**Kick-off: bolt-in XY gantry for 250 mm cube-frame filament printers**

Labs, small print shops and private builders run these printers enclosed and hot. Their gantries go slack and out of square, and they want a stiffer, faster one from our catalogue. It is a premium kit: performance comes before price, but every piece must earn its cost. We plan 500 kits a year.

**Performance**
- Travel 250 × 250 mm with a 0.7 kg toolhead.
- 500 mm/s on both axes at once; 40 m/s² in any level direction.
- Enclosure air up to 60 °C.
- At most 4.5 kg complete, since the printer lifts it.
- Within 460 mm wide, 480 deep and 110 high, lead bends included.

**What it meets**
- Four upright 9 mm rails, with long carriages, 390 mm apart across. They sit on the inner faces of 20 mm square uprights; those faces are 370.5 mm apart front to back.
- At each corner the lifting belt's two runs pass 173 and 181.5 mm from the centre line, 162 mm from the middle. Its clamp takes two M3 threads, 14.5 mm apart in height, on a face 185 mm from the centre line.
- 24 V supply; four stepper drivers of 2 A each. Some owners have only two. The same box must build with two motors, at lower acceleration.

**Use**
- The customer assembles it with hand tools.
- The toolhead comes off without disturbing the drive.
- Apart from the lift, only the toolhead's own cable may flex.

**Shop**
We have mills, lathes, saws, sheet-metal work and printers. Regular suppliers cover castings, mouldings, profiles, plating, anodising and motion parts.

## Design

**What the acceleration asks for**

I allow 0.65 kg for the moving beam with its rail and joints, and 0.07 kg for the carriage. With the 0.7 kg head, 0.77 kg moves in X and 1.42 kg in Y. The hard case is a diagonal move at 40 m/s², or 28.3 m/s² on each axis.

**1. Keep the motors on the frame and let both belts share each axis**

A motor riding on the beam would add 0.37 kg to the Y mass and need a flexing lead, which the brief rules out. I fix all motors at the corners and use two mirrored belts: one travels X − Y, the other X + Y. Every run that changes length is parallel to its rail, so the belts stay equally tight over the travel.

On the diagonal one belt does all the work:
- Moving masses: (0.77 + 1.42) × 28.3 / 2 = 31 N.
- Each rotor acts like at most 0.5 × 0.104 × (12.85 / 6.37)² = 0.21 kg at the belt. Two of them at 56.6 m/s² take 24 N.
- Total: 55 N.

**2. Two motors on each belt**

A 0.55 N m, 2.5 A stepper gives 0.44 N m at 2 A, or 69 N on a 20-tooth pulley. I count on half of that at speed. One motor per belt then gives 35 N, but needs 31 + 12 = 43 N. Two give 69 N against 55 N, so the full build has four motors.

For owners with two drivers, a pair of idler units replaces the front motors. They reuse the displaced pulleys and smooth idlers. The longer path takes three teeth of belt from the tails.

**3. Beams in one plane, rails on their side faces**

All beams are 20 × 20 T-slot profile. The X beam lies level with the side beams, so the belts pull on both sides of its middle plane.

Rails under the side beams are the usual choice. But a steel rail 300 mm long grows about 300 × 12e-6 × 40 = 0.14 mm less than aluminium when the enclosure warms by 40 °C, and the pair bows. With the rails on side faces it bows level and leaves the nozzle's height alone. Y therefore has size 9 rails on the inner faces, and X a size 12 rail on the beam's front.

Under the head and carriage the X beam sags 7.6 × 273³ / (48 × 69,000 × 7,260) = 0.006 mm.

**4. Two belts stacked between paired plates**

The belts are 9 mm wide; 6 mm ones would stretch half as much again. They run 6.5 mm above and below the middle plane. Each idler stack is 12 mm high. Two stacks, 1 mm between them and 1.5 mm at each end make 28 mm. The plates are therefore 9 mm thick where they meet the 20 mm beams and the motor posts, and 5 mm elsewhere.

Printed corners would be cheaper, but they would creep under steady belt load at 60 °C. Casting tools for eight different corner plates don't pay at 500 of each. The plates are milled from 6061 bar in two set-ups and black anodised.

**5. Hold every turning shaft at both ends**

With 50 N of tension and 69 N of pull, the tight side carries at most 119 N and a pulley 238 N. On a free 5 mm shaft, 28 mm from the motor's bearing, that is 238 × 28 / 12.3 = 540 MPa. A flanged 695 bearing in the lower plate catches the tip. At that pull the worst case is the upper belt: 238 × 15 × 22.5 / 37.5 / 12.3 = 174 MPa. Heat can add 28,000 × 23e-6 × 40 = 26 N to a belt, and a stall pulls 138 N. That makes 174 × 214 / 119 = 313 MPa, for which the motor's maker must confirm the shaft.

Toothed idlers turn with hardened 5 mm shafts in two such bearings. Where the belt's back runs, the idler is three bearings on a fixed stainless pin.

The toothed idlers need rims, because a leaning shaft walks the belt sideways. A 14 mm flange is pressed on at each end. It rises 0.26 mm over the belt's back and still clears the joint wall by 1 mm.

**6. Tension that can be set and locked**

Between the rear plates, a slider carries one smooth idler of each belt. An M3 screw in a brass post pushes it, and an M5 screw locks it to its plate. It has 19 mm of stroke. From the set position, 3.4 mm of belt can still be taken up.

**7. A clamp that is also the toolhead's flange**

Two grips on the X block take five teeth of each belt end, and one cap squeezes them. The toolhead has its own four M3 threads on 42 × 28 mm and two pin holes, so it comes off while the belts stay clamped. Belt tails come out through slots in the cap for pulling.

**8. Corners that ride the printer's rails**

A block of printed ASA on each corner carries the Z carriage and the belt clamp's inserts. It needs cuts from four sides, which would take four milling set-ups. Plastic would creep under an M5 screw, so brass sleeves carry that load: 3 N m gives about 3,000 N, or 171 MPa on the 17.5 mm² of a sleeve's end face; half-hard C360 yields at about 310. The plates are notched round the uprights and rails, with windows for the lifting belts.

**Where the leads go**

Each lead drops behind its motor and is tied to a post. The front leads run back in the side beams' lower slots, under cover strips. No motor lead crosses the X or Y joint; beyond the rear corners all four flex with the lift.

**Making**
- Beams: sawn from stock profile and anodised; no drilling.
- Plates, walls, sliders, grips and cap: milled 6061.
- Posts, tubes and flanges: turned aluminium. Toothed idlers: cut from pulley stock.
- Pins: turned 303 stainless. Spacers, tensioner posts and sleeves: turned brass.
- Z joints: printed ASA.
- Bought: motors, pulleys, guides, 28 flanged and 6 plain 695 bearings, belts, hardened shafts, nuts and screws.

**Assembly and service**
1. We press the idler shafts, bearings, dowels, sleeves and inserts before packing. The rest needs hand tools.
2. Slide the nuts into the beams, screw on the rails, and screw the joint walls to the Y carriages.
3. Screw the lower plates under the corners, then stand up the posts and idlers.
4. Set the pulleys on the motor shafts. Fix the rear motors to their upper plates first, since one screw of each goes in from inside. Close the corners with the upper plates, fit the front motors and bolt on the Z joints.
5. Add the lower joint plates, their idlers and the X beam, then the upper joint plates.
6. Thread the belts with the tensioners out, clamp the ends, tension both equally and lock.

To change a belt, take off the toolhead, ease the four clamp screws and take out its tensioner.

**Check against the brief**

| Target | Verdict |
|---|---|
| Travel 250 × 250 | Met between stops: 251 in X, 258.5 in Y; the full area needs a slim toolhead, and stays open until its width is known |
| 500 mm/s on both axes, 40 m/s² | To be tested: 55 N needed, 69 N assumed, with the motors at up to 1,500 rpm; check their torque curve at 24 V first |
| 0.7 kg toolhead | To be tested: at one end of X it racks the beam with 0.77 × 40 × 0.1255 = 3.9 N m |
| 60 °C | To be tested: motor heat, and creep of the printed joints |
| 4.5 kg | About 3.9 kg by estimate; to be weighed |
| 460 × 480 × 110 | Met: 410 × about 432 × 93 |
| Rails, uprights, lifting belts | Met as drawn, with under 0.5 mm at the plates' rounded inner corners; the frame's tolerance is open |
| Two-motor build | Met, at lower acceleration: 40 × 35 / 43 = 33 m/s², if half the torque is left at speed |
| Hand tools, toolhead removal, leads | Met |
| Stiffer, taut and square | Not shown: the head's give under load, and slip in the M5 screws' 5.5 mm holes, have to be worked out |
| Price | Not costed; to be priced for 500 a year before release |

**Weak spots still open**
- X has 0.5 mm to spare at each end, and the stops are metal on metal. The joint plates' stop edges must be set at least 299 mm apart.
- For the full area, the toolhead must be slim at the height of the plates and motors: at most 49 mm wide over its first 28 mm, to pass the joint plates, and under 32 mm wide from 28 mm forward, to pass the front motors and their leads. We have to ask the buyer; if it can't be, the joint plates or the front corners must be redrawn.
- A belt's slack side should stay taut up to about 73 N of pull, an estimate still to be tested. A stall at full current reaches 138 N and can slacken it. Against that it needs less current, or 50 × 138 / 73 = 95 N of tension, which would raise the hot motor shaft's stress in a stall to 174 × 259 / 119 = 379 MPa.
- The Z carriages' M3 screws bear on plastic, so they take only 0.15 N m. If they loosen in the heat, they need sleeves too.
- A square printer frame matters, because the gaps at the uprights are small. If its tolerance uses them up, the notches must grow.

design.py (build123d, millimetres) builds the pieces and their assembly, and ends with product, the parts list, where each made piece names the folder of its shop programs. Part 1 of 2:

FILE: design.py
"""Milled CoreXY gantry for a 250 mm cube-frame printer: four motors, lifted in Z, with its two spare front idlers."""

import math
from dataclasses import dataclass, replace

from build123d import *


# Frame. x runs from the centre line, y from the middle of the side beams, heights from the beams' middle plane.
MID = 27  # that plane above the floor
BEAM = 20  # T-slot profile 20 x 20, slot 6
SLOT, SLOT_LIP, SLOT_ROOM, SLOT_DEPTH, BEAM_WEB, BEAM_CORE, BEAM_CORNER = 6, 1.6, 11, 6.1, 1.5, 4.2, 1
SIDE_X, SIDE_LENGTH = 195, 350
REAR_Y, REAR_LENGTH = 200, 240
CROSS_Y, CROSS_LENGTH = 23.5, 330
Y_RAIL_Y = 2
BLOCK_AHEAD = 16  # from the X beam's centre to the Y blocks' centre


@dataclass(frozen=True)
class Guide:
    """A miniature profile rail with its long block."""
    length: float
    wide: float
    high: float
    waist: float
    pitch: float
    holes: int
    sink: float
    top: float  # of the block, above the rail's base
    gap: float
    block_wide: float
    block_long: float
    steel_long: float
    screws: tuple  # the block's M3 pattern, along and across
    thread: float


MGN9 = Guide(300, 9, 6.5, 7.4, 20, 15, 3.5, 10, 2, 20, 39.9, 29.9, (16, 15), 3)
MGN12 = Guide(300, 12, 8, 10, 25, 12, 4.5, 13, 3, 27, 45.4, 32.4, (20, 20), 3.5)
GUIDE_PLAY, CAP_STEP, CAP_SCREW, GREASE_HOLE = 0.05, 0.3, 2.4, 1.2

# NEMA 17 stepper
MOTOR_X, MOTOR_Y = 162.5, 189
MOTOR_SIDE, MOTOR_LONG, MOTOR_SQUARE, MOTOR_THREAD = 42.3, 47, 31, 3.8
MOTOR_PILOT, MOTOR_PILOT_HIGH, SHAFT, SHAFT_LONG = 22, 2, 5, 45
FRONT_CAP, REAR_CAP, CAP_CHAMFER, STACK_CHAMFER, MOTOR_EYE = 11, 8.5, 4.5, 6.2, 9
STATOR_BORE, STATOR_SHOE, STATOR_ROOM, POLE, POLES, AIR_GAP = 26, 1.2, 36.6, 4, 8, 0.15
COIL_WIDE, COIL_DEEP, COIL_HEAD = 9.5, 3, 3
MOTOR_BEARING, MOTOR_BEARING_WIDE, CAP_FLOOR = 16, 5, 3  # 625
TIE_HEAD, TIE_HEAD_HIGH, TIE_LONG = 6, 2, 38
LEAD, LEAD_HIGH, GROMMET = 3.2, 41, (7, 1, 5)

# 695 bearing, plain and flanged
BEARING, BEARING_WIDE, FLANGE, FLANGE_THICK = 13, 4, 15, 1
INNER_RING, RING_GAP, SEAL, SEAL_SEAT, SEAL_THICK = 7.6, 0.05, 11.4, 0.6, 0.4
BALL, BALL_CIRCLE = 2, 9

# 2 mm round-tooth belt and its 20-tooth wheels
PITCH, TEETH, BELT_WIDE, LEVEL = 2, 20, 9, 6.5
BELT_BACK, BELT_LAND, TOOTH_HIGH, TOOTH_ROOT, TOOTH_TIP = 0.376, 0.254, 0.7, 1.1, 0.6
PITCH_R = TEETH * PITCH / (2 * math.pi)
SMOOTH_R = BEARING / 2 + BELT_BACK
WHEEL = 2 * (PITCH_R - BELT_LAND)
WHEEL_FACE, GROOVE, GROOVE_DEEP = 11, 1.3, 0.75
GROOVE_FLOOR, GROOVE_ROUND, TIP_ROUND = 1.1, 0.5, 0.15  # 2GT pulley form
BELT_TENSION, BELT_STIFFNESS = 50, 28000  # N; a belt's slack side stays taut up to 73 N of pull, with the head in any corner
PULLEY_FLANGE, PULLEY_FLANGE_THICK = 16, 1
PULLEY_HUB, SET_SCREW = 7, 5
PRESS_BORE = 4.97  # on a 5 h6 shaft, which is a push fit in its bearings

# Wheel centres on the right side
JOINT_IDLER_Y = CROSS_Y - 19
X_RUN_Y = JOINT_IDLER_Y - PITCH_R
SMOOTH_X = 158.2
JOINT_SMOOTH_Y = X_RUN_Y - SMOOTH_R
FRONT_SMOOTH_Y = -169
REAR_IDLER_Y = 169
TENSION_X, TENSION_Y = 142.5, REAR_IDLER_Y + PITCH_R + SMOOTH_R  # as set

# Plates
PLATE, PLATE_THIN, PLATE_CHAMFER = 9, 5, 1
PAD = PLATE - PLATE_THIN
ROOM = BEAM + 2 * PAD  # between an upper and a lower plate
OUTER = BEAM / 2 + PLATE
NOOK, PAD_NOOK, LEAD_IN, MOUTH = 2, 3.5, 0.3, 0.6
PAD_CHAMFER, BEVEL, BEVEL_LONG = 0.6, 3, 19
M3_CLEAR, M5_CLEAR, M3_CORE = 3.4, 5.5, 2.5
M3_SINK, M5_SINK = 6.9, 11.4  # countersinks for ISO 10642
BEAM_BORE, BEAM_BORE_DEEP = 9, 5.7
MOTOR_BORE, MOTOR_BORE_DEEP = 6, 1.3
IDLER_SEAT, TIP_SEAT = 13, 12.99  # for an F695: 13 H7 where it comes on its shaft, 13 N7 where it stays in the plate and the shaft slides in
FLANGE_SEAT, IDLER_FLOAT = 15.2, 0.2  # an idler shaft floats so far each way, so that the plates don't load its bearings
PILOT_SEAT, PILOT_DEEP, PULLEY_HOLE = 22.1, 2.3, 17  # for the NEMA 17 pilot
SOCKET, SOCKET_DEEP = 5.05, 1.6
POST_SEAT, POST_SEAT_DEEP = 6.1, 1.5
DOWEL, DOWEL_LONG, DOWEL_PRESS, DOWEL_SLIP = 3, 30, 2.98, 3.02
PAD_X = 173
CORNER_Y, CORNER_SCREWS = 162, 16  # middle and pitch of the two screws in a side beam
CORNER_IN, CORNER_OUT = 146.5, 178  # ends of the seat on a side beam
Z_RAIL_X, Z_POST = 189, 184.5  # the notch for the printer's Z rail and upright
NOSE_Y = 157.5
REAR_SCREWS_X, DOWEL_X, ARM_X, ARM_Y = (98, 113.5), 131.5, 91.5, 171
JOINT_SCREWS_X = (142.5, 158)
EAR_Y = CROSS_Y - 35.5
JOINT_X = 150
STOP_X = 172.5  # a front plate's rear edge reaches in so far, and stops the joint plate
WALL_THICK, WALL_LONG, WALL_SCREWS, WALL_SCREW_X = 4.5, 37, 28, 173
WALL_LUG, WALL_LUG_LONG = 3, 8
WALL_PLAY, WALL_BORE, WALL_BORE_DEEP, WALL_THREAD, WALL_DRILL = 0.1, 6.2, 2, 6, 7.5
SPARE_SHAFT, SPARE_PIN, SPARE_POST = (171.5, -191.5), (MOTOR_X + PITCH_R + SMOOTH_R, -175.3), (179, -200.5)
SPARE_SHIFT = (73.5, 7)  # the spare idlers lie so far inside and behind their fitted place

# Turned pieces
POST, POST_BORE, EDGE = 6, 3.2, 0.2
PIN_SEAT, SPIGOT, END_THREAD, END_DRILL = 4.99, 1.5, 8, 9.5
SPACER, SPACER_BORE = 7, 5.1
STACK = 3 * BEARING_WIDE
SPACER_THICK = ROOM / 2 - LEVEL - STACK / 2
IDLER_SHAFT, IDLER_TUBE = ROOM + 2 * BEARING_WIDE, 6.5
IDLER_FLANGE, IDLER_FLANGE_THICK, IDLER_FLARE = 14, 0.8, 0.2  # a toothed idler's low rims, just over the belt's back
IDLER_FACE = STACK - 2 * IDLER_FLANGE_THICK
CLIP_GROOVE, CLIP, CLIP_THICK, CLIP_PLAY = 4, 9, 0.7, 0.05  # DIN 6799 4

# Hammer nut for slot 6
NUT_LONG, NUT_WIDE, NUT_THICK, NUT_NECK = 10, 5.8, 3.1, 1.3

# Tensioner
LOCK_X, THRUST_HIGH = 113.5, 8
THRUST_X, THRUST_POST, THRUST_SCREW = 99, 6, 25
SLIDER_BODY, SLIDER_TAIL, SLIDER_NOSE, SLIDER_STEP, SLIDER_CORNER = 27, 37.5, 5, 9, 2
SLIDER_BACK = REAR_Y - BEAM / 2 - TENSION_Y
SLIDER_PLAY, SLIDER_WEB, SLIDER_SLOT, NUT_WAY, NUT_PLAY = 0.3, 6, 6.4, 6, 0.2
# The tension stretches a belt by 2.5. From there the slider goes 13.5 back to the post, which gives 3.8 of belt, and 5.5 on until the screw's head meets it, which takes 3.4.
SLIDER_SLACK = TENSION_X - THRUST_X - THRUST_POST / 2 - SLIDER_BODY
PIN_BORE, PIN_FOOT = 5.02, -8.5
BADGE, BADGE_THICK = 15.5, 0.4

BLOCK_FACE_Y = CROSS_Y - BEAM / 2 - MGN12.top
GRIP_THICK = BLOCK_FACE_Y - X_RUN_Y - BELT_LAND
CLAMP_EAR, CLAMP_WAIST, CLAMP_END, CLAMP_NOTCH = 7, 10.5, 24.5, 13
GRIP_X, GRIP_TEETH, HEEL_X = 14.3, 5, 12.5  # a belt's tail comes out between the heel and the first groove
CAP_HALF, CAP_HEEL, CAP_BAR, CAP_RECESS = 16.5, 0.55, 2.5, 2
HEAD_ROOM, TAIL_ROOM, TAIL_SLOT, TAIL_SLOT_CORNER = 26, 22.6, 24.4, 0.8  # across the cap
TAIL_TEETH, TAIL_BEND = 6, 0.5  # a spare idler takes 3 teeth more of its belt
TOOL_SCREWS, TOOL_PINS, TOOL_PIN = (42, 28), 35, 2  # the toolhead's flange: four M3, and two holes 2 H7

# Z joint
Z_WIDE, Z_LONG, Z_HIGH, Z_CHAMFERS = 20, 26.5, 40, (3.5, 2.5)
Z_BORE, Z_FLOOR, Z_HEAD, Z_HEAD_DEEP = 8.8, 11, 5.7, 4
Z_TIE, Z_TIE_X, Z_TIE_DEEP, Z_SLIT, Z_EYE, Z_EYE_PITCH = (2.5, 4.5), 3.6, 6, 1, 2.5, 6
INSERT, INSERT_LONG, INSERT_HEIGHTS = 4, 4, (4.5, 19)
Z_FLARE, Z_EDGE = 4, 0.5
Z_SLEEVE, Z_SLEEVE_HOLE, Z_SLEEVE_FOOT, Z_SLEEVE_BORE = 7.5, 7.4, 8.8, 5.3

# Leads
STRIP_LONG, LEAD_BEND = 200, 10
PLUG, PLUG_PLACES = (12.4, 9, 5.7), {"rear": (105, REAR_Y), "front": (SIDE_X, 160)}
STRAP, STRAP_WIDE, STRAP_HEAD, STRAP_REACH = 1, 2.5, (3.6, 5, 4.7), 8.2  # the lead is tied so far behind a post

# Axes
X_STROKE = JOINT_X - CLAMP_END
Y_RANGE = [-CORNER_IN - EAR_Y, NOSE_Y - CROSS_Y - BEAM / 2]
MOTOR_TORQUE, MOTOR_AMPS, DRIVER_AMPS = 0.55, 2.5, 2  # N m of holding torque at the rated current, and what the drivers give
BELT_PULL = round(2 * MOTOR_TORQUE * DRIVER_AMPS / MOTOR_AMPS * 1000 / PITCH_R)  # N, from the two motors of one belt

UP, DOWN = (Align.CENTER, Align.CENTER, Align.MIN), (Align.CENTER, Align.CENTER, Align.MAX)


def rounded(corners):
    """A face from corners (x, y), or (x, y, radius) where they are round."""
    with BuildSketch(mode=Mode.PRIVATE) as sketch:
        with BuildLine():
            Polyline(*[c[:2] for c in corners], close=True)
        make_face()
        for x, y, radius in (c for c in corners if len(c) > 2):
            fillet(sketch.vertices().sort_by_distance((x, y, 0))[0], radius)
    face = sketch.face()
    return face if face.normal_at().Z > 0 else -face


def box_corners(x0, y0, x1, y1, radius):
    return [(x0, y0, radius), (x1, y0, radius), (x1, y1, radius), (x0, y1, radius)]


def square(along, across):
    return [(i * along / 2, j * across / 2) for i in (-1, 1) for j in (-1, 1)]


def turned(profile):
    """A solid of revolution about z from (radius, height) corners."""
    with BuildPart(mode=Mode.PRIVATE) as part:
        with BuildSketch(Plane.XZ):
            add(rounded(profile))
        revolve(axis=Axis.Z)
    return part.part


def mirrored(part):
    with BuildPart() as other:
        mirror(part, about=Plane.YZ)
    return other.part


# Beams

def slot_corners():
    """The slot in the profile's +y face, from right to left."""
    face, web = BEAM / 2, BEAM_WEB / math.sqrt(2)
    right = [(SLOT / 2, face), (SLOT / 2, face - SLOT_LIP), (SLOT_ROOM / 2, face - SLOT_LIP), (SLOT_ROOM / 2, SLOT_ROOM / 2 + web), (face - SLOT_DEPTH - web, face - SLOT_DEPTH)]
    return right + [(-x, y) for x, y in reversed(right)]


def beam(length):
    with BuildPart() as part:
        with BuildSketch():
            RectangleRounded(BEAM, BEAM, BEAM_CORNER)
            with PolarLocations(0, 4):
                add(rounded(slot_corners()), mode=Mode.SUBTRACT)
            Circle(BEAM_CORE / 2, mode=Mode.SUBTRACT)
        extrude(amount=length / 2, both=True)
    return part.part


def make_side_beam():
    return beam(SIDE_LENGTH)


def make_rear_beam():
    return beam(REAR_LENGTH)


def make_x_beam():
    return beam(CROSS_LENGTH)


# Plates

@dataclass(frozen=True)
class Plate:
    """A plate as it would lie on top of the right side, in the frame's x and y. Its pads rest on z = 0; outlines run clockwise."""
    origin: tuple
    outline: list
    pads: list  # where it keeps its full thickness
    windows: list = ()  # ways for the printer's Z belt
    pad_chamfer: float = 0
    bevels: list = ()  # lines beside the outline, along which the outer edge is bevelled wider
    idler_seats: list = ()  # for a flanged 695 that comes on its idler shaft
    tip_seats: list = ()  # for a flanged 695 that is pressed in
    pilots: list = ()  # NEMA 17 pilot, with a way for the pulley
    beam_bores: list = ()  # M5, counterbored
    z_bores: list = ()  # the same, under a Z joint
    holes: list = ()  # M3, plain
    motor_bores: list = ()  # M3, counterbored
    sunk: list = ()  # M3, countersunk outside
    sunk_inside: list = ()  # M3, countersunk inside
    sockets: list = ()  # for a spigot of 5
    post_seats: list = ()
    dowels: list = ()
    dowel_bore: float = DOWEL_SLIP
    lock_sunk: list = ()  # M5, countersunk

    def own(self, points, hand=1):
        return [(hand * (x - self.origin[0]), y - self.origin[1], *rest) for x, y, *rest in points]

    def seats(self):
        """The bearing seats that it has: places, bore, and depth of the flange's recess."""
        return [kind for kind in ((self.idler_seats, IDLER_SEAT, FLANGE_THICK + IDLER_FLOAT), (self.tip_seats, TIP_SEAT, FLANGE_THICK)) if kind[0]]


def to_front(points):
    return [(x, -y, *rest) for x, y, *rest in points]


OUTSIDE_X = SIDE_X + BEAM / 2
MOTOR_HOLES = [(MOTOR_X + x, MOTOR_Y + y) for x, y in square(MOTOR_SQUARE, MOTOR_SQUARE)]
SHORT_SCREW, REAR_POSTS = MOTOR_HOLES[0], MOTOR_HOLES[1:]  # the rear belts pass where a fourth post would stand
CORNER_HOLES = [(SIDE_X, CORNER_Y + k * CORNER_SCREWS / 2) for k in (-1, 1)]
REAR_HOLES = [(x, REAR_Y) for x in REAR_SCREWS_X]
JOINT_HOLES = [(x, CROSS_Y) for x in JOINT_SCREWS_X]
WALL_HOLES = [(WALL_SCREW_X, CROSS_Y - BLOCK_AHEAD + k * WALL_SCREWS / 2) for k in (-1, 1)]
Z_WINDOWS = [box_corners(PAD_X - 2, 155.5, PAD_X + 2, 168.5, 1.8), box_corners(178, 155.5, 185, 168.5, 1.8)]
SEAT = [(Z_POST - 0.5, Z_POST, NOOK), (Z_RAIL_X, Z_POST), (Z_RAIL_X, CORNER_OUT, 3), (OUTSIDE_X, CORNER_OUT), (OUTSIDE_X, CORNER_IN + 3), (OUTSIDE_X - 3, CORNER_IN)]
MOTOR_EDGE, MOTOR_FAR = MOTOR_X - 20.5, MOTOR_Y + 20.5

REAR_PLATE = Plate(
    (MOTOR_X, MOTOR_Y),
    [(ARM_X, ARM_Y + 5), (ARM_X, MOTOR_FAR - 5), (ARM_X + 5, MOTOR_FAR), (180, MOTOR_FAR), (184, MOTOR_FAR - 4), *SEAT, (181.5, CORNER_IN), (176.5, 151.5, NOOK), (171.5, 151.5),
     (165.5, NOSE_Y, NOOK), (154.5, NOSE_Y), (141, ARM_Y, NOOK), (ARM_X + 5, ARM_Y)],
    [[(85, 215), (210, 215), (210, 140), (PAD_X, 140), (PAD_X, REAR_Y, PAD_NOOK), (151, REAR_Y, PAD_NOOK), (141, REAR_Y - BEAM / 2), (85, REAR_Y - BEAM / 2)]],
    windows=Z_WINDOWS, idler_seats=[(MOTOR_X, REAR_IDLER_Y)], sockets=[(THRUST_X, TENSION_Y)], post_seats=REAR_POSTS, dowels=[(DOWEL_X, REAR_Y)])
REAR_MOTOR_PLATE = replace(REAR_PLATE, pilots=[(MOTOR_X, MOTOR_Y)], z_bores=CORNER_HOLES, beam_bores=REAR_HOLES, holes=[*REAR_POSTS, (SIDE_X, CORNER_Y)], sunk_inside=[SHORT_SCREW])
REAR_BEARING_PLATE = replace(REAR_PLATE, tip_seats=[(MOTOR_X, MOTOR_Y)], beam_bores=CORNER_HOLES + REAR_HOLES, holes=[SHORT_SCREW], motor_bores=REAR_POSTS, dowel_bore=DOWEL_PRESS)
# A tensioner is locked to the plate that its slider stands on: the upper one on the right, the lower one on the left.
LOCKING_MOTOR_PLATE, LOCKING_BEARING_PLATE = [replace(p, lock_sunk=[(LOCK_X, TENSION_Y)]) for p in (REAR_MOTOR_PLATE, REAR_BEARING_PLATE)]

FRONT_PLATE = Plate(
    (MOTOR_X, -MOTOR_Y),
    to_front([(MOTOR_EDGE, 170.5), (MOTOR_EDGE, MOTOR_FAR - 3.5), (MOTOR_EDGE + 3.5, MOTOR_FAR), (180, MOTOR_FAR), (184, MOTOR_FAR - 4), *SEAT, (STOP_X, CORNER_IN),
              (159.5, 159.5), (152, 167, NOOK), (MOTOR_EDGE + 3.5, 167)])[::-1],
    [[(PAD_X, -140), (210, -140), (210, -215), (PAD_X, -215)],
     [(136, -200), (151.5, -200, 4.5), (151.5, -215), (136, -215)],
     [(136, -161), (147.5, -161), (151.2, -173), (151.2, -177.7, 4), (136, -177.7)]],
    windows=[to_front(w)[::-1] for w in Z_WINDOWS], pad_chamfer=PAD_CHAMFER, sockets=[(SMOOTH_X, FRONT_SMOOTH_Y)], post_seats=to_front(MOTOR_HOLES), sunk=[(SMOOTH_X, FRONT_SMOOTH_Y)])
FRONT_MOTOR_PLATE = replace(FRONT_PLATE, pilots=[(MOTOR_X, -MOTOR_Y)], z_bores=to_front(CORNER_HOLES), holes=to_front([*MOTOR_HOLES, (SIDE_X, CORNER_Y)]))
FRONT_BEARING_PLATE = replace(FRONT_PLATE, tip_seats=[(MOTOR_X, -MOTOR_Y)], beam_bores=to_front(CORNER_HOLES), motor_bores=to_front(MOTOR_HOLES),
                              bevels=[[(MOTOR_X + k * BEVEL_LONG / 2, -MOTOR_FAR - 0.5) for k in (-1, 1)]])

BLOCK_X = SIDE_X - BEAM / 2 - MGN9.top  # face of a Y block
EAR_X, BEAM_FRONT, BEAM_BACK = BLOCK_X + WALL_LUG, CROSS_Y - BEAM / 2, CROSS_Y + BEAM / 2
JOINT_PLATE = Plate(
    (MOTOR_X, JOINT_IDLER_Y),
    [(136.5, BEAM_BACK - 5), (141.5, BEAM_BACK), (164, BEAM_BACK), (170.5, BEAM_BACK - 6.5, NOOK), (EAR_X - 2.5, BEAM_BACK - 6.5), (EAR_X, BEAM_BACK - 9), (EAR_X, EAR_Y + 31),
     (BLOCK_X, EAR_Y + 28, NOOK), (BLOCK_X, EAR_Y + 11, NOOK), (EAR_X, EAR_Y + 8), (EAR_X, EAR_Y + 2.5), (EAR_X - 2.5, EAR_Y), (169.5, EAR_Y, NOOK), (165.5, EAR_Y - 4), (157, EAR_Y - 4),
     (JOINT_X, EAR_Y + 3), (JOINT_X, BEAM_FRONT, NOOK), (141.5, BEAM_FRONT), (136.5, BEAM_FRONT + 5)],
    [[(130, BEAM_BACK + 6), (CROSS_LENGTH / 2, BEAM_BACK + 6), (CROSS_LENGTH / 2, BEAM_FRONT, 1), (JOINT_X + 3.5, BEAM_FRONT, PAD_NOOK), (JOINT_X + 3.5, BEAM_FRONT - 9, 1), (130, BEAM_FRONT - 9)]],
    idler_seats=[(MOTOR_X, JOINT_IDLER_Y)], beam_bores=JOINT_HOLES, sunk=[*WALL_HOLES, (SMOOTH_X, JOINT_SMOOTH_Y)], sockets=[(SMOOTH_X, JOINT_SMOOTH_Y)])

SPARE_EDGE = [(165, 159.5), (165, 180.5, NOOK), (161.5, 184), (161.5, 198), (168.5, 205), (181, 205), (184, 202), *SEAT]
SPARE_PLATE = Plate(
    SPARE_SHAFT,
    to_front([*SPARE_EDGE, (183, CORNER_IN), (176, 153.5, NOOK), (171, 153.5)])[::-1],
    [[(PAD_X, -140), (210, -140), (210, -190), (186, -190), (186, -160, PAD_NOOK), (PAD_X, -160)],
     [(175.5, -197, 3.5), (190, -197), (190, -211), (175.5, -211)]],
    windows=FRONT_PLATE.windows, pad_chamfer=PAD_CHAMFER, tip_seats=[SPARE_SHAFT], z_bores=to_front(CORNER_HOLES), sunk=[SPARE_PIN, SPARE_POST], sockets=[SPARE_PIN])
# The lower plate stops the X beam where a front motor's plates do
SPARE_BASE = replace(SPARE_PLATE, outline=to_front([*SPARE_EDGE, (STOP_X - 1, CORNER_IN), (STOP_X - 1, 153, NOOK)])[::-1], z_bores=(), beam_bores=to_front(CORNER_HOLES))


def plate(p):
    def at(points, z):
        return Locations(*[Location((x, y, z), (180 * (z < PLATE), 0, 0)) for x, y in p.own(points)])

    outline = rounded(p.own(p.outline))
    with BuildPart() as part:
        with BuildSketch(Plane.XY.offset(PAD)):
            add(outline)
        extrude(amount=PLATE_THIN)
        chamfer(part.edges().group_by(Axis.Z)[-1], PLATE_CHAMFER)
        with BuildSketch():
            add([rounded(p.own(pad)) for pad in p.pads])
            add(outline, mode=Mode.INTERSECT)
        extrude(amount=PAD)
        if p.pad_chamfer:
            chamfer(part.edges().group_by(Axis.Z)[0], p.pad_chamfer)
        for start, end in map(p.own, p.bevels):
            with BuildSketch(Plane.YZ.offset(start[0])):
                add(rounded([(start[1] - BEVEL, PLATE), (start[1], PLATE - BEVEL), (start[1] + BEVEL, PLATE)]))
            extrude(amount=end[0] - start[0], mode=Mode.SUBTRACT)
            with Locations((*start, PLATE), (*end, PLATE)):
                Cone(0, BEVEL, BEVEL, align=DOWN, mode=Mode.SUBTRACT)
        for window in p.windows:
            extrude(rounded(p.own(window)), amount=PLATE, mode=Mode.SUBTRACT)
        for points, seat, recess in p.seats():
            with at(points, PAD):
                CounterBoreHole(seat / 2, FLANGE_SEAT / 2, recess, PLATE_THIN)
            for z, size in ((PAD + recess, LEAD_IN), (PLATE, MOUTH)):
                with at(points, z):
                    Cone(seat / 2, seat / 2 + size, size, align=DOWN, mode=Mode.SUBTRACT)
        features = [
            (p.pilots, PLATE, lambda: CounterBoreHole(PULLEY_HOLE / 2, PILOT_SEAT / 2, PILOT_DEEP, PLATE)),
            (p.pilots, PLATE, lambda: Cone(PILOT_SEAT / 2, PILOT_SEAT / 2 + LEAD_IN, LEAD_IN, align=DOWN, mode=Mode.SUBTRACT)),
            ([*p.beam_bores, *p.z_bores], PLATE, lambda: CounterBoreHole(M5_CLEAR / 2, BEAM_BORE / 2, BEAM_BORE_DEEP, PLATE)),
            (p.z_bores, PLATE, lambda: Cone(BEAM_BORE / 2, BEAM_BORE / 2 + LEAD_IN, LEAD_IN, align=DOWN, mode=Mode.SUBTRACT)),
            (p.holes, PLATE, lambda: Hole(M3_CLEAR / 2, PLATE)),
            (p.motor_bores, PLATE, lambda: CounterBoreHole(M3_CLEAR / 2, MOTOR_BORE / 2, MOTOR_BORE_DEEP, PLATE)),
            (p.sunk, PLATE, lambda: CounterSinkHole(M3_CLEAR / 2, M3_SINK / 2, PLATE, 90)),
            (p.sunk_inside, PAD, lambda: CounterSinkHole(M3_CLEAR / 2, M3_SINK / 2, PLATE_THIN, 90)),
            (p.sockets, PAD, lambda: Hole(SOCKET / 2, SOCKET_DEEP)),
            (p.sockets, PAD, lambda: Cone(SOCKET / 2, SOCKET / 2 + LEAD_IN, LEAD_IN, align=DOWN, mode=Mode.SUBTRACT)),
            (p.post_seats, 0, lambda: CounterSinkHole(POST_SEAT / 2, POST_SEAT / 2 + EDGE, POST_SEAT_DEEP, 90)),
            (p.dowels, 0, lambda: CounterSinkHole(p.dowel_bore / 2, p.dowel_bore / 2 + LEAD_IN, PLATE, 90)),
            (p.lock_sunk, PLATE, lambda: CounterSinkHole(M5_CLEAR / 2, M5_SINK / 2, PLATE, 90))]
        for points, z, cut in features:
            if points:
                with at(points, z):
                    cut()
    return part.part


def make_right_rear_motor_plate():
    return plate(LOCKING_MOTOR_PLATE)


def make_left_rear_motor_plate():
    return mirrored(plate(REAR_MOTOR_PLATE))


def make_right_front_motor_plate():
    return plate(FRONT_MOTOR_PLATE)


def make_left_front_motor_plate():
    return mirrored(plate(FRONT_MOTOR_PLATE))


def make_left_rear_bearing_plate():  # the bearing plates lie turned over, and so change sides
    return plate(LOCKING_BEARING_PLATE)


def make_right_rear_bearing_plate():
    return mirrored(plate(REAR_BEARING_PLATE))


def make_left_front_bearing_plate():
    return plate(FRONT_BEARING_PLATE)


def make_right_front_bearing_plate():
    return mirrored(plate(FRONT_BEARING_PLATE))


def make_joint_plate_a():  # upper right and lower left
    return plate(JOINT_PLATE)


def make_joint_plate_b():
    return mirrored(plate(JOINT_PLATE))


def make_spare_idler_plate_a():  # right
    return plate(SPARE_PLATE)


def make_spare_idler_plate_b():
    return mirrored(plate(SPARE_PLATE))


def make_spare_idler_base_a():  # left
    return plate(SPARE_BASE)


def make_spare_idler_base_b():
    return mirrored(plate(SPARE_BASE))


# Other milled pieces

WALL_OUTLINE = box_corners(-WALL_LONG / 2, -ROOM / 2, WALL_LONG / 2, ROOM / 2, 0.5)
WALL_THREAD_Z = WALL_SCREW_X - BLOCK_X


def make_joint_wall():
    """Lies on an MGN9H block at z = 0; its four lugs straddle the block."""
    with BuildPart() as wall:
        with BuildSketch(Plane.XY.offset(-WALL_THICK)):
            add(rounded(WALL_OUTLINE))
        extrude(amount=WALL_THICK + WALL_LUG)
        Box(WALL_LONG, MGN9.block_wide + WALL_PLAY, WALL_LUG, align=UP, mode=Mode.SUBTRACT)
        Box(WALL_LONG - 2 * WALL_LUG_LONG, ROOM, WALL_LUG, align=UP, mode=Mode.SUBTRACT)
        with Locations(*[Location((x, y, -WALL_THICK), (180, 0, 0)) for x, y in square(*MGN9.screws)]):
            CounterBoreHole(M3_CLEAR / 2, WALL_BORE / 2, WALL_BORE_DEEP, WALL_THICK)
        with Locations(*[Location((x, y, WALL_THREAD_Z), (math.copysign(90, -y), 0, 0)) for x, y in square(WALL_SCREWS, ROOM)]):
            CounterBoreHole(M3_CORE / 2, 3 / 2, WALL_THREAD, WALL_DRILL)
    return wall.part


SLIDER_OUTLINE = box_corners(-SLIDER_NOSE, -SLIDER_NOSE, SLIDER_TAIL, SLIDER_BACK, SLIDER_CORNER)
SLIDER_FOOT, SLIDER_TOP, SLOT_START = -ROOM / 2, ROOM / 2 - SLIDER_PLAY, TENSION_X - LOCK_X - SLIDER_SLACK - NUT_WIDE / 2
NUT_WAY_Z, NUT_WAY_BACK = SLIDER_FOOT + SLIDER_WEB + NUT_WAY / 2, NUT_LONG / 2 + NUT_PLAY
STACK_FOOT, STACK_HEAD = LEVEL - STACK / 2, LEVEL + STACK / 2


def make_tensioner_slider():
    """Carries a smooth idler on its nose, and slides along the rear beam's face. A hammer nut in its T-slot draws its foot onto the plate, and the slot's end passes the post"""
    with BuildPart() as slider:
        with BuildSketch(Plane.XY.offset(SLIDER_FOOT)):
            add(rounded(SLIDER_OUTLINE))
        extrude(amount=SLIDER_TOP - SLIDER_FOOT)
        with BuildSketch(Plane.XY.offset(SLIDER_FOOT)):
            SlotCenterPoint((SLIDER_TAIL, 0), (SLOT_START, 0), SLIDER_SLOT)
        extrude(amount=SLIDER_WEB + NUT_PLAY, mode=Mode.SUBTRACT)
        with BuildSketch(Plane.XZ.offset(-NUT_WAY_BACK)):
            SlotCenterPoint((SLIDER_TAIL, NUT_WAY_Z), (SLOT_START, NUT_WAY_Z), NUT_WAY)
        extrude(amount=NUT_WAY_BACK + SLIDER_NOSE, mode=Mode.SUBTRACT)
        with Locations((SLIDER_STEP, 0, 0)):
            Box(BEAM, BEAM, ROOM, align=(Align.MAX, Align.CENTER, Align.MIN), mode=Mode.SUBTRACT)
        with Locations((SLIDER_BODY, 0, SLIDER_FOOT + SLIDER_WEB)):
            Box(BEAM, BEAM, ROOM, align=(Align.MIN, Align.CENTER, Align.MIN), mode=Mode.SUBTRACT)
        Cylinder(SPACER / 2, STACK_FOOT, align=UP)  # bears on the inner ring only
        with Locations((0, 0, STACK_FOOT)):
            CounterSinkHole(PIN_BORE / 2, PIN_BORE / 2 + LEAD_IN, ROOM, 90)
        with Locations(Location((0, 0, SLIDER_FOOT), (180, 0, 0))):
            CounterSinkHole(PIN_BORE / 2, M3_SINK / 2, SLIDER_WEB, 90)
    return slider.part


def both_hands(corners):
    return [*corners, *[(-x, *rest) for x, *rest in reversed(corners)]]


CLAMP_HALF, CAP_HIGH = MGN12.block_wide / 2, CAP_HEEL + CAP_BAR + CAP_RECESS
WAIST = [(CLAMP_EAR, -CLAMP_NOTCH / 2, 1), (CLAMP_WAIST, -CLAMP_NOTCH / 2, NOOK), (CLAMP_WAIST, CLAMP_NOTCH / 2, NOOK), (CLAMP_EAR, CLAMP_NOTCH / 2, 1)]
CLAMP_OUTLINE = [(CLAMP_EAR, CLAMP_HALF, 2), (CLAMP_END, CLAMP_HALF, 0.5), (CLAMP_END, -CLAMP_HALF, 0.5), (CLAMP_EAR, -CLAMP_HALF, 2), *WAIST]
CAP_OUTLINE = both_hands([(CLAMP_EAR, -TAIL_ROOM / 2, NOOK), *WAIST, (CLAMP_EAR, CAP_HALF, 2), (CLAMP_END, CAP_HALF, 0.5), (CLAMP_END, -CAP_HALF, 0.5)])
RECESS_WALL = both_hands([(-CLAMP_END - NOOK, TAIL_ROOM / 2), (-GRIP_X - (HEAD_ROOM - TAIL_ROOM) / 2, TAIL_ROOM / 2), (-GRIP_X, HEAD_ROOM / 2, NOOK)])
RECESS = [*RECESS_WALL, *to_front(RECESS_WALL)[::-1]]
TAIL_SLOTS = [box_corners(x0, -TAIL_SLOT / 2, x1, TAIL_SLOT / 2, TAIL_SLOT_CORNER) for x0, x1 in ((HEEL_X, GRIP_X), (-GRIP_X, -HEEL_X))]
CLAMP_HOLES, TOOL_HOLES, TOOL_PIN_HOLES = square(*MGN12.screws), square(*TOOL_SCREWS), square(TOOL_PINS, TOOL_SCREWS[1])[::3]
GRIP_HOLES = CLAMP_HOLES[2:]
GRIP_GROOVES = [GRIP_X + (k + 0.5) * PITCH for k in range(GRIP_TEETH)]


def make_belt_grip():
    """Lies on one end of the MGN12H block, and takes five teeth of each belt"""
    with BuildPart() as grip:
        extrude(rounded(CLAMP_OUTLINE), amount=GRIP_THICK)
        with Locations(*[(x, 0, GRIP_THICK) for x in GRIP_GROOVES]):
            Box(GROOVE, 2 * CLAMP_HALF, GROOVE_DEEP, align=DOWN, mode=Mode.SUBTRACT)
        with Locations(*GRIP_HOLES):
            Hole(M3_CLEAR / 2)
    return grip.part


def make_belt_cap():
    """Spans both grips, and is the toolhead's flange. Its heels are lower than the belts' backs are thick, so the screws squeeze them; with the screws eased, a belt is pulled on by its tail.
    The tails and the screws' heads lie in the recess, and the corners are the X stops"""
    with BuildPart() as cap:
        extrude(rounded(CAP_OUTLINE), amount=CAP_HIGH)
        with BuildSketch(Plane.XY.offset(CAP_HIGH)):
            add(rounded(RECESS))
        extrude(amount=-CAP_RECESS, mode=Mode.SUBTRACT)
        with PolarLocations(HEEL_X, 2):
            Box(CLAMP_END, 2 * CAP_HALF, CAP_HEEL, align=(Align.MIN, Align.CENTER, Align.MIN), mode=Mode.SUBTRACT)
        for slot in TAIL_SLOTS:
            extrude(rounded(slot), amount=CAP_HIGH, mode=Mode.SUBTRACT)
        with BuildSketch(Plane.XZ):  # the edges that the belts bend round
            with Locations((GRIP_X, CAP_HEEL), (-GRIP_X, CAP_HEEL)):
                RegularPolygon(LEAD_IN, 4)
        extrude(amount=TAIL_ROOM / 2, both=True, mode=Mode.SUBTRACT)
        for holes, d in ((CLAMP_HOLES, M3_CLEAR), (TOOL_HOLES, 3), (TOOL_PIN_HOLES, TOOL_PIN)):
            with Locations(*holes):
                Hole(d / 2)
    return cap.part


def toothed_section(bore):
    tip, floor = WHEEL / 2, WHEEL / 2 - GROOVE_DEEP
    with BuildSketch(mode=Mode.PRIVATE) as section:
        Circle(tip)
        with PolarLocations(0, TEETH):
            add(rounded([(tip, GROOVE / 2), (floor, GROOVE_FLOOR / 2, GROOVE_ROUND), (floor, -GROOVE_FLOOR / 2, GROOVE_ROUND), (tip, -GROOVE / 2)]), mode=Mode.SUBTRACT)
        fillet([v for v in section.vertices() if math.hypot(v.X, v.Y) > tip - 0.01], TIP_ROUND)
        Circle(bore / 2, mode=Mode.SUBTRACT)
    return section.sketch


def make_toothed_idler():
    """With its two flanges it is as wide as a smooth idler, and centred on its belt."""
    with BuildPart() as idler:
        extrude(toothed_section(PRESS_BORE), amount=IDLER_FACE)
        chamfer(idler.edges().filter_by(GeomType.CIRCLE).filter_by(lambda e: abs(e.radius - PRESS_BORE / 2) < 0.01), LEAD_IN)
        add(sleeve(WHEEL + 2 * EDGE, 0, IDLER_FACE, LEAD_IN + EDGE), mode=Mode.INTERSECT)
    return idler.part


# Turned pieces

def sleeve(outside, bore, length, edge=EDGE):
    with BuildPart() as part:
        Cylinder(outside / 2, length, align=UP)
        chamfer(part.edges().filter_by(GeomType.CIRCLE), edge)
        if bore:
            Hole(bore / 2)
    return part.part


def tapped_ends(blank, low, high):
    with BuildPart() as part:
        add(blank)
        with Locations((0, 0, high), Location((0, 0, low), (180, 0, 0))):
            CounterBoreHole(M3_CORE / 2, 3 / 2, END_THREAD, END_DRILL)
    return part.part


def make_motor_post():
    """Stands in a seat in each plate."""
    with BuildPart() as post:
        add(sleeve(POST, POST_BORE, BEAM + 2 * POST_SEAT_DEEP))
        chamfer(post.edges().filter_by(GeomType.CIRCLE).filter_by(lambda e: abs(e.radius - POST_BORE / 2) < 0.01), LEAD_IN)
    return post.part


def make_spare_idler_post():
    return tapped_ends(sleeve(POST, M3_CORE, BEAM), 0, BEAM)


def make_idler_spacer():
    return sleeve(SPACER, SPACER_BORE, SPACER_THICK)


def make_idler_flange():
    """Pressed on the shaft at each end of a toothed idler, with z = 0 against the teeth. Its flared rim leads the belt in, and its hub bears on the tube or on a bearing's inner ring"""
    bore, hub, rim, back = PRESS_BORE / 2, SPACER / 2, IDLER_FLANGE / 2, IDLER_FLANGE_THICK
    end = back + SPACER_THICK
    with BuildPart() as flange:
        add(turned([(bore, 0), (WHEEL / 2, 0), (rim, IDLER_FLARE), (rim, back - EDGE), (rim - EDGE, back), (hub, back), (hub, end - EDGE), (hub - EDGE, end), (bore, end)]))
        chamfer(flange.edges().filter_by(GeomType.CIRCLE).filter_by(lambda e: abs(e.radius - bore) < 0.01), LEAD_IN)
    return flange.part


def make_idler_tube():
    """The toothed idler and its flanges are pressed on as far as this tube, which sets the bearings' distance."""
    return sleeve(IDLER_TUBE, SPACER_BORE, ROOM / 2 + STACK_FOOT - SPACER_THICK)


def make_z_joint_sleeve():
    """Its knurled shank sits tight in the printed joint. Its foot stands in the plate's counterbore, locates the joint, and takes the whole load of the screw"""
    bore, shank, foot = Z_SLEEVE_BORE / 2, Z_SLEEVE / 2, Z_SLEEVE_FOOT / 2
    return turned([(bore, -BEAM_BORE_DEEP), (foot - EDGE, -BEAM_BORE_DEEP), (foot, EDGE - BEAM_BORE_DEEP), (foot, 0), (shank, 0), (shank, Z_FLOOR - EDGE), (shank - EDGE, Z_FLOOR), (bore, Z_FLOOR)])


PIN_END = ROOM / 2 + SPIGOT


def stepped(body, shoulder):
    """A pin that stands between two plates, with a spigot in each; its upper seat reaches down to the shoulder."""
    seat = PIN_SEAT / 2
    return [(0, -PIN_END), (seat - LEAD_IN, -PIN_END), (seat, LEAD_IN - PIN_END), (seat, -ROOM / 2), (body / 2, -ROOM / 2),
            (body / 2, shoulder), (seat, shoulder), (seat, PIN_END - LEAD_IN), (seat - LEAD_IN, PIN_END), (0, PIN_END)]


def make_idler_pin():
    return tapped_ends(turned(stepped(POST, STACK_FOOT)), -PIN_END, PIN_END)


def make_tensioner_pin():
    """Slides through its three bearings into the slider; a screw from the slider's foot draws its head onto their inner rings"""
    seat, head = PIN_SEAT / 2, SPACER / 2
    with BuildPart() as pin:
        add(turned([(0, PIN_FOOT), (seat - LEAD_IN, PIN_FOOT), (seat, PIN_FOOT + LEAD_IN), (seat, STACK_HEAD), (head, STACK_HEAD), (head, SLIDER_TOP - EDGE), (head - EDGE, SLIDER_TOP), (0, SLIDER_TOP)]))
        with Locations(Location((0, 0, PIN_FOOT), (180, 0, 0))):
            CounterBoreHole(M3_CORE / 2, 3 / 2, END_THREAD, END_DRILL)
    return pin.part


def make_tensioner_post():
    """The fixed nut of the tensioning screw"""
    with BuildPart() as post:
        add(turned(stepped(THRUST_POST, ROOM / 2)))
        with Locations(Location((0, 0, THRUST_HIGH), (0, 90, 0))):
            Cylinder(3 / 2, 2 * THRUST_POST, mode=Mode.SUBTRACT)
    return post.part


# Printed pieces

def make_z_joint_a():
    """Rear right and front left. An MGN9H block lies on its +y face; the inserts in its -x face take the printer's Z belt clamp."""
    half, (inner, outer) = Z_WIDE / 2, Z_CHAMFERS
    with BuildPart() as joint:
        with BuildSketch(Plane.XZ.offset(-Z_LONG / 2)):
            add(rounded([(-half, 0), (half, 0), (half, Z_HIGH - outer), (half - outer, Z_HIGH), (inner - half, Z_HIGH), (-half, Z_HIGH - inner)]))
        extrude(amount=Z_LONG)
        chamfer(joint.faces().sort_by(Axis.Y)[0].edges().group_by(Axis.Z)[1:][-1], PLATE_CHAMFER)
        with Locations((0, 0, Z_HIGH)):
            with GridLocations(2 * Z_TIE_X, 1, 2, 1):
                Box(*Z_TIE, Z_TIE_DEEP, align=DOWN, mode=Mode.SUBTRACT)
        chamfer([edge for wire in joint.faces().sort_by(Axis.Z)[-1].inner_wires() for edge in wire.edges()], Z_EDGE)
        with Locations((0, 0, Z_HIGH)):
            with GridLocations(1, CORNER_SCREWS, 1, 2):
                CounterBoreHole(Z_SLEEVE_HOLE / 2, Z_BORE / 2, Z_HIGH - Z_FLOOR)
            Box(Z_SLIT, CORNER_SCREWS, Z_TIE_DEEP, align=DOWN, mode=Mode.SUBTRACT)
            with GridLocations(1, CORNER_SCREWS - Z_BORE + Z_FLARE / 2, 1, 2):
                Box(Z_FLARE, Z_FLARE, Z_TIE_DEEP, rotation=(0, 0, 45), align=DOWN, mode=Mode.SUBTRACT)
        with Locations(*[Location((0, k * CORNER_SCREWS / 2, 0), (180, 0, 0)) for k in (-1, 1)]):
            Cone(Z_SLEEVE_HOLE / 2, Z_SLEEVE_HOLE / 2 + LEAD_IN, LEAD_IN, align=DOWN, mode=Mode.SUBTRACT)
        with Locations(Location((0, -Z_LONG / 2, Z_HIGH / 2), (90, 0, 0))):
            with GridLocations(MGN9.screws[1], MGN9.screws[0], 2, 2):
                CounterBoreHole(M3_CLEAR / 2, Z_HEAD / 2, Z_HEAD_DEEP)
            with GridLocations(Z_EYE_PITCH, 1, 2, 1):
                Hole(Z_EYE / 2, Z_HEAD_DEEP)
        with Locations(*[Location((-half, 0, z), (0, -90, 0)) for z in INSERT_HEIGHTS]):
            Hole(INSERT / 2, INSERT_LONG + 1)
    return joint.part


def make_z_joint_b():
    return mirrored(make_z_joint_a())


# Belt

def belt_path():
    """The upper belt's pitch line from tail to tail, teeth to its left: for each wheel or bend its centre and signed radius, the heading onto it, and the lengths along the belt."""
    bend, bend_x, fold_y = TAIL_BEND + BELT_BACK, GRIP_X + TAIL_BEND, BLOCK_FACE_Y - GRIP_THICK - CAP_HEEL - CAP_BAR
    wheels = [("start", CLAMP_END, fold_y - bend, 0), ("fold", bend_x, fold_y, -bend), ("clamp", bend_x, X_RUN_Y - bend, -bend),
              ("joint", SMOOTH_X, JOINT_SMOOTH_Y, -SMOOTH_R), ("front", SMOOTH_X, FRONT_SMOOTH_Y, -SMOOTH_R), ("front motor", MOTOR_X, -MOTOR_Y, PITCH_R),
              ("rear idler", MOTOR_X, REAR_IDLER_Y, PITCH_R), ("tensioner", -TENSION_X, TENSION_Y, -SMOOTH_R), ("rear motor", -MOTOR_X, MOTOR_Y, PITCH_R), ("joint idler", -MOTOR_X, JOINT_IDLER_Y, PITCH_R),
              ("far clamp", -bend_x, X_RUN_Y - bend, -bend), ("far fold", -bend_x, fold_y, -bend), ("end", -CLAMP_END, fold_y - bend, 0)]
    stations, heading, run = {}, 0, 0
    for (name, x, y, r), (_, x2, y2, r2) in zip(wheels, wheels[1:]):
        apart = math.hypot(x2 - x, y2 - y)
        leaving = math.atan2(y2 - y, x2 - x) - math.asin((r2 - r) / apart)
        wrap = (math.copysign(1, r) * (leaving - heading)) % math.tau if r else 0
        straight = math.sqrt(apart**2 - (r2 - r) ** 2)
        stations[name] = dict(x=x, y=y, r=r, heading=heading if r else leaving, start=run, arc=abs(r) * wrap, end=run + abs(r) * wrap + straight)
        heading, run = leaving, stations[name]["end"]
    return stations


STATIONS = belt_path()
BELT_ZERO = STATIONS["clamp"]["start"] + STATIONS["clamp"]["arc"] - TAIL_BEND  # the tooth gap before a grip's first groove
BELT_LENGTH = STATIONS["far clamp"]["start"] + TAIL_BEND - BELT_ZERO
BELT_TEETH = round(BELT_LENGTH / PITCH / (1 + BELT_TENSION / BELT_STIFFNESS))
TAUT_PITCH = BELT_LENGTH / BELT_TEETH


def teeth_to(s):
    return (s - BELT_ZERO) / TAUT_PITCH


def on_belt(s, left):
    """The point s along the pitch line, and so far toward the teeth."""
    w = next(w for w in reversed(STATIONS.values()) if w["start"] <= s)
    arc = min(s - w["start"], w["arc"])
    heading, straight = w["heading"] + (arc / w["r"] if w["r"] else 0), s - w["start"] - arc
    return (w["x"] + (w["r"] - left) * math.sin(heading) + straight * math.cos(heading), w["y"] - (w["r"] - left) * math.cos(heading) + straight * math.sin(heading))


def wheel_place(name):
    """A wheel of the upper belt, turned so that a groove takes a tooth."""
    w = STATIONS[name]
    x, y = on_belt(BELT_ZERO + (math.ceil(teeth_to(w["start"])) + 0.5) * TAUT_PITCH, 0)
    return Pos(w["x"], w["y"], 0) * Rot(0, 0, math.degrees(math.atan2(y - w["y"], x - w["x"])))


def belt_run(first, last):
    """The belt from one tooth gap to another."""
    start, end = BELT_ZERO + first * TAUT_PITCH, BELT_ZERO + last * TAUT_PITCH
    tooth = [(-TOOTH_ROOT / 2, 0), (-TOOTH_TIP / 2, TOOTH_HIGH), (TOOTH_TIP / 2, TOOTH_HIGH), (TOOTH_ROOT / 2, 0)]
    teeth = [on_belt(BELT_ZERO + (k + 0.5) * TAUT_PITCH + along, BELT_LAND + high) for k in range(first, last) for along, high in tooth]
    edges = Wire.make_polygon([on_belt(start, -BELT_BACK), on_belt(start, BELT_LAND), *teeth, on_belt(end, BELT_LAND), on_belt(end, -BELT_BACK)], close=False).edges()
    for w in STATIONS.values():
        on, off, ahead = [min(max(s, start), end) for s in (w["start"], w["start"] + w["arc"], w["end"])]
        if off > on:
            edges.append(Edge.make_three_point_arc(*[on_belt(s, -BELT_BACK) for s in (on, (on + off) / 2, off)]))
        if ahead > off + 0.001:
            edges.append(Edge.make_line(on_belt(off, -BELT_BACK), on_belt(ahead, -BELT_BACK)))
    return Solid.extrude(Face(Wire(edges)), (0, 0, BELT_WIDE))


# Each belt is one length, drawn as the part that lies in the frame, the two runs on the X beam, and the tails that are fast to the carriage
OFF_BEAM, ONTO_BEAM = round(teeth_to(STATIONS["joint"]["start"] + STATIONS["joint"]["arc"])), round(teeth_to(STATIONS["joint idler"]["start"]))


def make_belt():
    return belt_run(OFF_BEAM, ONTO_BEAM)


def make_belt_ends():
    return Part([belt_run(GRIP_TEETH, OFF_BEAM), belt_run(ONTO_BEAM, BELT_TEETH - GRIP_TEETH)])


def make_belt_tails():
    return Part([belt_run(-TAIL_TEETH, GRIP_TEETH), belt_run(BELT_TEETH - GRIP_TEETH, BELT_TEETH + TAIL_TEETH)])


# Bought pieces

def make_pulley():
    """Its teeth are centred on z = 0, with the hub below."""
    with BuildPart() as pulley:
        extrude(toothed_section(SHAFT), amount=WHEEL_FACE / 2, both=True)
        with Locations((0, 0, WHEEL_FACE / 2)):
            Cylinder(PULLEY_FLANGE / 2, PULLEY_FLANGE_THICK, align=UP)
        with Locations((0, 0, -WHEEL_FACE / 2)):
            Cylinder(PULLEY_FLANGE / 2, PULLEY_FLANGE_THICK + PULLEY_HUB, align=DOWN)
        Hole(SHAFT / 2)
        with Locations(*SET_SCREW_AXES):
            Cylinder(3 / 2, PULLEY_FLANGE, align=UP, mode=Mode.SUBTRACT)
    return pulley.part


SET_SCREW_Z = -WHEEL_FACE / 2 - PULLEY_FLANGE_THICK - PULLEY_HUB / 2

SET_SCREW_AXES = [Location((0, 0, SET_SCREW_Z), turn) for turn in ((0, 90, 0), (-90, 0, 0))]


def motor_slice(low, high, corner):
    with BuildPart(mode=Mode.PRIVATE) as block:
        with BuildSketch(Plane.XY.offset(low)) as section:
            Rectangle(MOTOR_SIDE, MOTOR_SIDE)
            chamfer(section.vertices(), corner)
            with GridLocations(MOTOR_SQUARE, MOTOR_SQUARE, 2, 2):
                Circle(3 / 2, mode=Mode.SUBTRACT)
        extrude(amount=high - low)
    return block.part


STACK_TOP, SHAFT_TOP = MOTOR_LONG - REAR_CAP, MOTOR_LONG - CAP_FLOOR


def make_motor_caps():
    """The flange lies on z = 0, the body above it, and the lead leaves at +y."""
    seat, hub, room, bore = MOTOR_BEARING / 2, MOTOR_PILOT / 2, STATOR_ROOM / 2, MOTOR_EYE / 2
    with BuildPart() as caps:
        add([motor_slice(0, FRONT_CAP, CAP_CHAMFER), motor_slice(STACK_TOP, MOTOR_LONG, CAP_CHAMFER)])
        Cylinder(MOTOR_PILOT / 2, MOTOR_PILOT_HIGH, align=DOWN)
        add(turned([(0, -MOTOR_PILOT_HIGH), (bore, -MOTOR_PILOT_HIGH), (bore, 0), (seat, 0), (seat, MOTOR_BEARING_WIDE + 1), (hub, MOTOR_BEARING_WIDE + 1), (hub, CAP_FLOOR), (room, CAP_FLOOR),
                    (room, SHAFT_TOP), (hub, SHAFT_TOP), (hub, STACK_TOP), (seat, STACK_TOP), (seat, SHAFT_TOP), (bore, SHAFT_TOP), (bore, MOTOR_LONG), (0, MOTOR_LONG)]), mode=Mode.SUBTRACT)
        with Locations((0, 0, MOTOR_LONG)):
            with GridLocations(MOTOR_SQUARE, MOTOR_SQUARE, 2, 2):
                Hole(TIE_HEAD / 2 + 0.1, TIE_HEAD_HIGH)
        with Locations((0, MOTOR_SIDE / 2, LEAD_HIGH)):
            Box(*GROMMET, align=(Align.CENTER, Align.MIN, Align.CENTER))
        with Locations(Location((0, MOTOR_SIDE / 2 + GROMMET[1], LEAD_HIGH), (-90, 0, 0))):
            Hole(LEAD / 2 + 0.1, 6)
    return caps.part


def make_motor_stator():
    with BuildPart() as stator:
        add(motor_slice(FRONT_CAP, STACK_TOP, STACK_CHAMFER))
        with BuildSketch(Plane.XY.offset(FRONT_CAP)):
            Circle(STATOR_ROOM / 2)
            with PolarLocations(STATOR_ROOM / 2, POLES):
                Rectangle(STATOR_ROOM / 2, POLE, mode=Mode.SUBTRACT)
            Circle(STATOR_BORE / 2 + STATOR_SHOE, mode=Mode.SUBTRACT)
            Circle(STATOR_BORE / 2)
            with PolarLocations(STATOR_BORE / 2, POLES, start_angle=180 / POLES):
                Rectangle(POLE, POLE / 2)
        extrude(amount=STACK_TOP - FRONT_CAP, mode=Mode.SUBTRACT)
    return stator.part


def make_motor_windings():
    with BuildPart() as coil:
        with BuildSketch(Plane.YZ.offset(STATOR_BORE / 2 + STATOR_SHOE + 0.1)):
            with Locations((0, (FRONT_CAP + STACK_TOP) / 2)):
                RectangleRounded(COIL_WIDE, STACK_TOP - FRONT_CAP + 2 * COIL_HEAD, COIL_HEAD)
                Rectangle(POLE, STACK_TOP - FRONT_CAP, mode=Mode.SUBTRACT)
        extrude(amount=COIL_DEEP)
    with BuildPart() as windings:
        with PolarLocations(0, POLES):
            add(coil.part)
    return windings.part


def make_motor_rotor():
    shaft, cup, middle = SHAFT / 2, STATOR_BORE / 2 - AIR_GAP, (FRONT_CAP + STACK_TOP) / 2
    collar, magnet = shaft + 1, cup - 1.5
    return turned([(0, -SHAFT_LONG), (shaft - LEAD_IN, -SHAFT_LONG), (shaft, LEAD_IN - SHAFT_LONG), (shaft, MOTOR_BEARING_WIDE + 0.05), (collar, MOTOR_BEARING_WIDE + 0.05), (collar, FRONT_CAP + 1),
                   (cup, FRONT_CAP + 1), (cup, middle - 1), (magnet, middle - 1), (magnet, middle + 1), (cup, middle + 1), (cup, STACK_TOP - 1), (collar, STACK_TOP - 1),
                   (collar, SHAFT_TOP - MOTOR_BEARING_WIDE - 0.05), (shaft, SHAFT_TOP - MOTOR_BEARING_WIDE - 0.05), (shaft, SHAFT_TOP + 0.5), (0, SHAFT_TOP + 0.5)])


def make_motor_bearings():
    with BuildPart() as bearings:
        with Locations((0, 0, 0), (0, 0, SHAFT_TOP - MOTOR_BEARING_WIDE)):
            add(sleeve(MOTOR_BEARING, SHAFT + 0.04, MOTOR_BEARING_WIDE))
    return bearings.part


def make_motor_tie_screws():
    with BuildPart() as screws:
        with Locations(*[(x, y, MOTOR_LONG - TIE_HEAD_HIGH) for x, y in square(MOTOR_SQUARE, MOTOR_SQUARE)]):
            Cylinder(3 / 2, TIE_LONG, align=DOWN)
            Cylinder(TIE_HEAD / 2, TIE_HEAD_HIGH, align=UP)
            with Locations((0, 0, TIE_HEAD_HIGH), Location((0, 0, TIE_HEAD_HIGH), (0, 0, 90))):
                Box(3.2, 0.7, 1.2, align=DOWN, mode=Mode.SUBTRACT)
    return screws.part


def make_inner_ring():
    return sleeve(INNER_RING, SHAFT, BEARING_WIDE, 0.1)


def make_bearing_balls():
    """The row of balls in its cage, drawn as one ring"""
    with BuildPart() as balls:
        with Locations((0, 0, BEARING_WIDE / 2)):
            Torus(BALL_CIRCLE / 2, BALL / 2)
    return balls.part


def make_flanged_inner_ring():
    with BuildPart() as ring:
        add(make_inner_ring())
        with Locations((0, 0, BEARING_WIDE / 2)):
            Torus(BALL_CIRCLE / 2, BALL / 2 + RING_GAP, mode=Mode.SUBTRACT)
    return ring.part


def make_plain_outer_ring():
    return sleeve(BEARING, INNER_RING + 2 * RING_GAP, BEARING_WIDE)


def make_flanged_outer_ring():
    """The flange lies on z = 0."""
    bore, seat = INNER_RING / 2 + RING_GAP, SEAL / 2
    with BuildPart() as ring:
        add(turned([(seat, 0), (FLANGE / 2, 0), (FLANGE / 2, FLANGE_THICK), (BEARING / 2, FLANGE_THICK), (BEARING / 2, BEARING_WIDE - EDGE), (BEARING / 2 - EDGE, BEARING_WIDE), (seat, BEARING_WIDE),
                    (seat, BEARING_WIDE - SEAL_SEAT), (bore, BEARING_WIDE - SEAL_SEAT), (bore, SEAL_SEAT), (seat, SEAL_SEAT)]))
        with Locations((0, 0, BEARING_WIDE / 2)):
            Torus(BALL_CIRCLE / 2, BALL / 2 + RING_GAP, mode=Mode.SUBTRACT)
    return ring.part


def make_bearing_seals():
    with BuildPart() as seals:
        with Locations((0, 0, SEAL_SEAT - SEAL_THICK), (0, 0, BEARING_WIDE - SEAL_SEAT)):
            Cylinder(SEAL / 2, SEAL_THICK, align=UP)
        Hole(INNER_RING / 2 + RING_GAP)
    return seals.part


def rail_bar(g, length, play):
    """The rail's section along x, standing on z = 0."""
    w, n, h = g.wide / 2 + play, g.waist / 2 + play, g.high
    right = [(w, -play), (w, h * 0.45), (n, h * 0.58), (n, h * 0.68), (w, h * 0.8), (w, h * 0.95 + play), (w - h * 0.05, h + play)]
    with BuildPart(mode=Mode.PRIVATE) as bar:
        with BuildSketch(Plane.YZ):
            add(rounded(right + [(-y, z) for y, z in reversed(right)]))
        extrude(amount=length / 2, both=True)
    return bar.part


def rail_holes(g):
    return [(k - (g.holes - 1) / 2) * g.pitch for k in range(g.holes)]


def make_rail(g):
    with BuildPart() as rail:
        add(rail_bar(g, g.length, 0))
        with Locations(*[(x, 0, g.high) for x in rail_holes(g)]):
            CounterBoreHole(3.5 / 2, 6 / 2, g.sink)
    return rail.part


def make_block(g):
    with BuildPart() as block:
        with Locations((0, 0, g.gap)):
            Box(g.steel_long, g.block_wide, g.top - g.gap, align=UP)
        chamfer(block.edges().filter_by(Axis.X), CAP_STEP)
        add(rail_bar(g, g.block_long, GUIDE_PLAY), mode=Mode.SUBTRACT)
        with Locations((0, 0, g.top)):  # the face is relieved between the screws, and the sides below their ground edges
            Box(g.steel_long, g.block_wide / 2, CAP_STEP, align=DOWN, mode=Mode.SUBTRACT)
        with Locations(*[(0, k * g.block_wide / 2, g.gap) for k in (-1, 1)]):
            Box(g.steel_long, CAP_STEP, (g.top - g.gap) * 0.4, align=UP, mode=Mode.SUBTRACT)
        with Locations(*[(x, y, g.top) for x, y in square(*g.screws)]):
            Hole(3 / 2, g.thread)
    return block.part


def cap_screw_places(g):
    return [Location((x, y, g.top - 2.8), (0, math.copysign(90, x), 0)) for x, y in square(g.block_long, g.block_wide - 8)]


def make_block_caps(g):
    with BuildPart() as caps:
        with Locations((0, 0, g.gap)):
            Box(g.block_long, g.block_wide - 2 * CAP_STEP, g.top - g.gap - CAP_STEP, align=UP)
        chamfer(caps.edges().filter_by(Axis.X), 2 * CAP_STEP)
        Box(g.steel_long, g.block_wide, g.top, align=UP, mode=Mode.SUBTRACT)
        add(rail_bar(g, g.block_long, GUIDE_PLAY), mode=Mode.SUBTRACT)
        with Locations(*cap_screw_places(g)):
            Hole(CAP_SCREW / 2, 1)
        with Locations(*[Location((k * g.block_long / 2, 0, (g.top + g.high) / 2), (0, 90 * k, 0)) for k in (-1, 1)]):
            Hole(GREASE_HOLE / 2, 2)
    return caps.part


def make_block_cap_screws(g):
    with BuildPart() as screws:
        with Locations(*cap_screw_places(g)):
            Cylinder(CAP_SCREW / 2, 1, align=DOWN)
            Box(CAP_SCREW * 0.7, 0.4, 0.5, align=DOWN, mode=Mode.SUBTRACT)
    return screws.part


def screw(profile, key, top, deep):
    with BuildPart() as part:
        add(turned(profile))
        with BuildSketch(Plane.XY.offset(top)):
            RegularPolygon(key / 2, 6, major_radius=False)
        extrude(amount=-deep, mode=Mode.SUBTRACT)
    return part.part


def tip(d, length):
    return [(0, -length), (0.38 * d, -length), (d / 2, 0.12 * d - length)]


def make_cap_screw(d, length):  # ISO 4762
    head, key = {3: (5.5, 2.5), 5: (8.5, 4)}[d]
    return screw([*tip(d, length), (d / 2, 0), (head / 2, 0), (head / 2, 0.9 * d), (head / 2 - 0.08 * d, d), (0, d)], key, d, 0.55 * d)


SUNK_HEAD = 2.24  # ISO 10642: the head is so many diameters across


def make_sunk_screw(d, length):
    head = SUNK_HEAD * d
    return screw([*tip(d, length), (d / 2, (d - head) / 2), (head / 2, 0), (0, 0)], {3: 2, 5: 3}[d], 0, 0.44 * d)
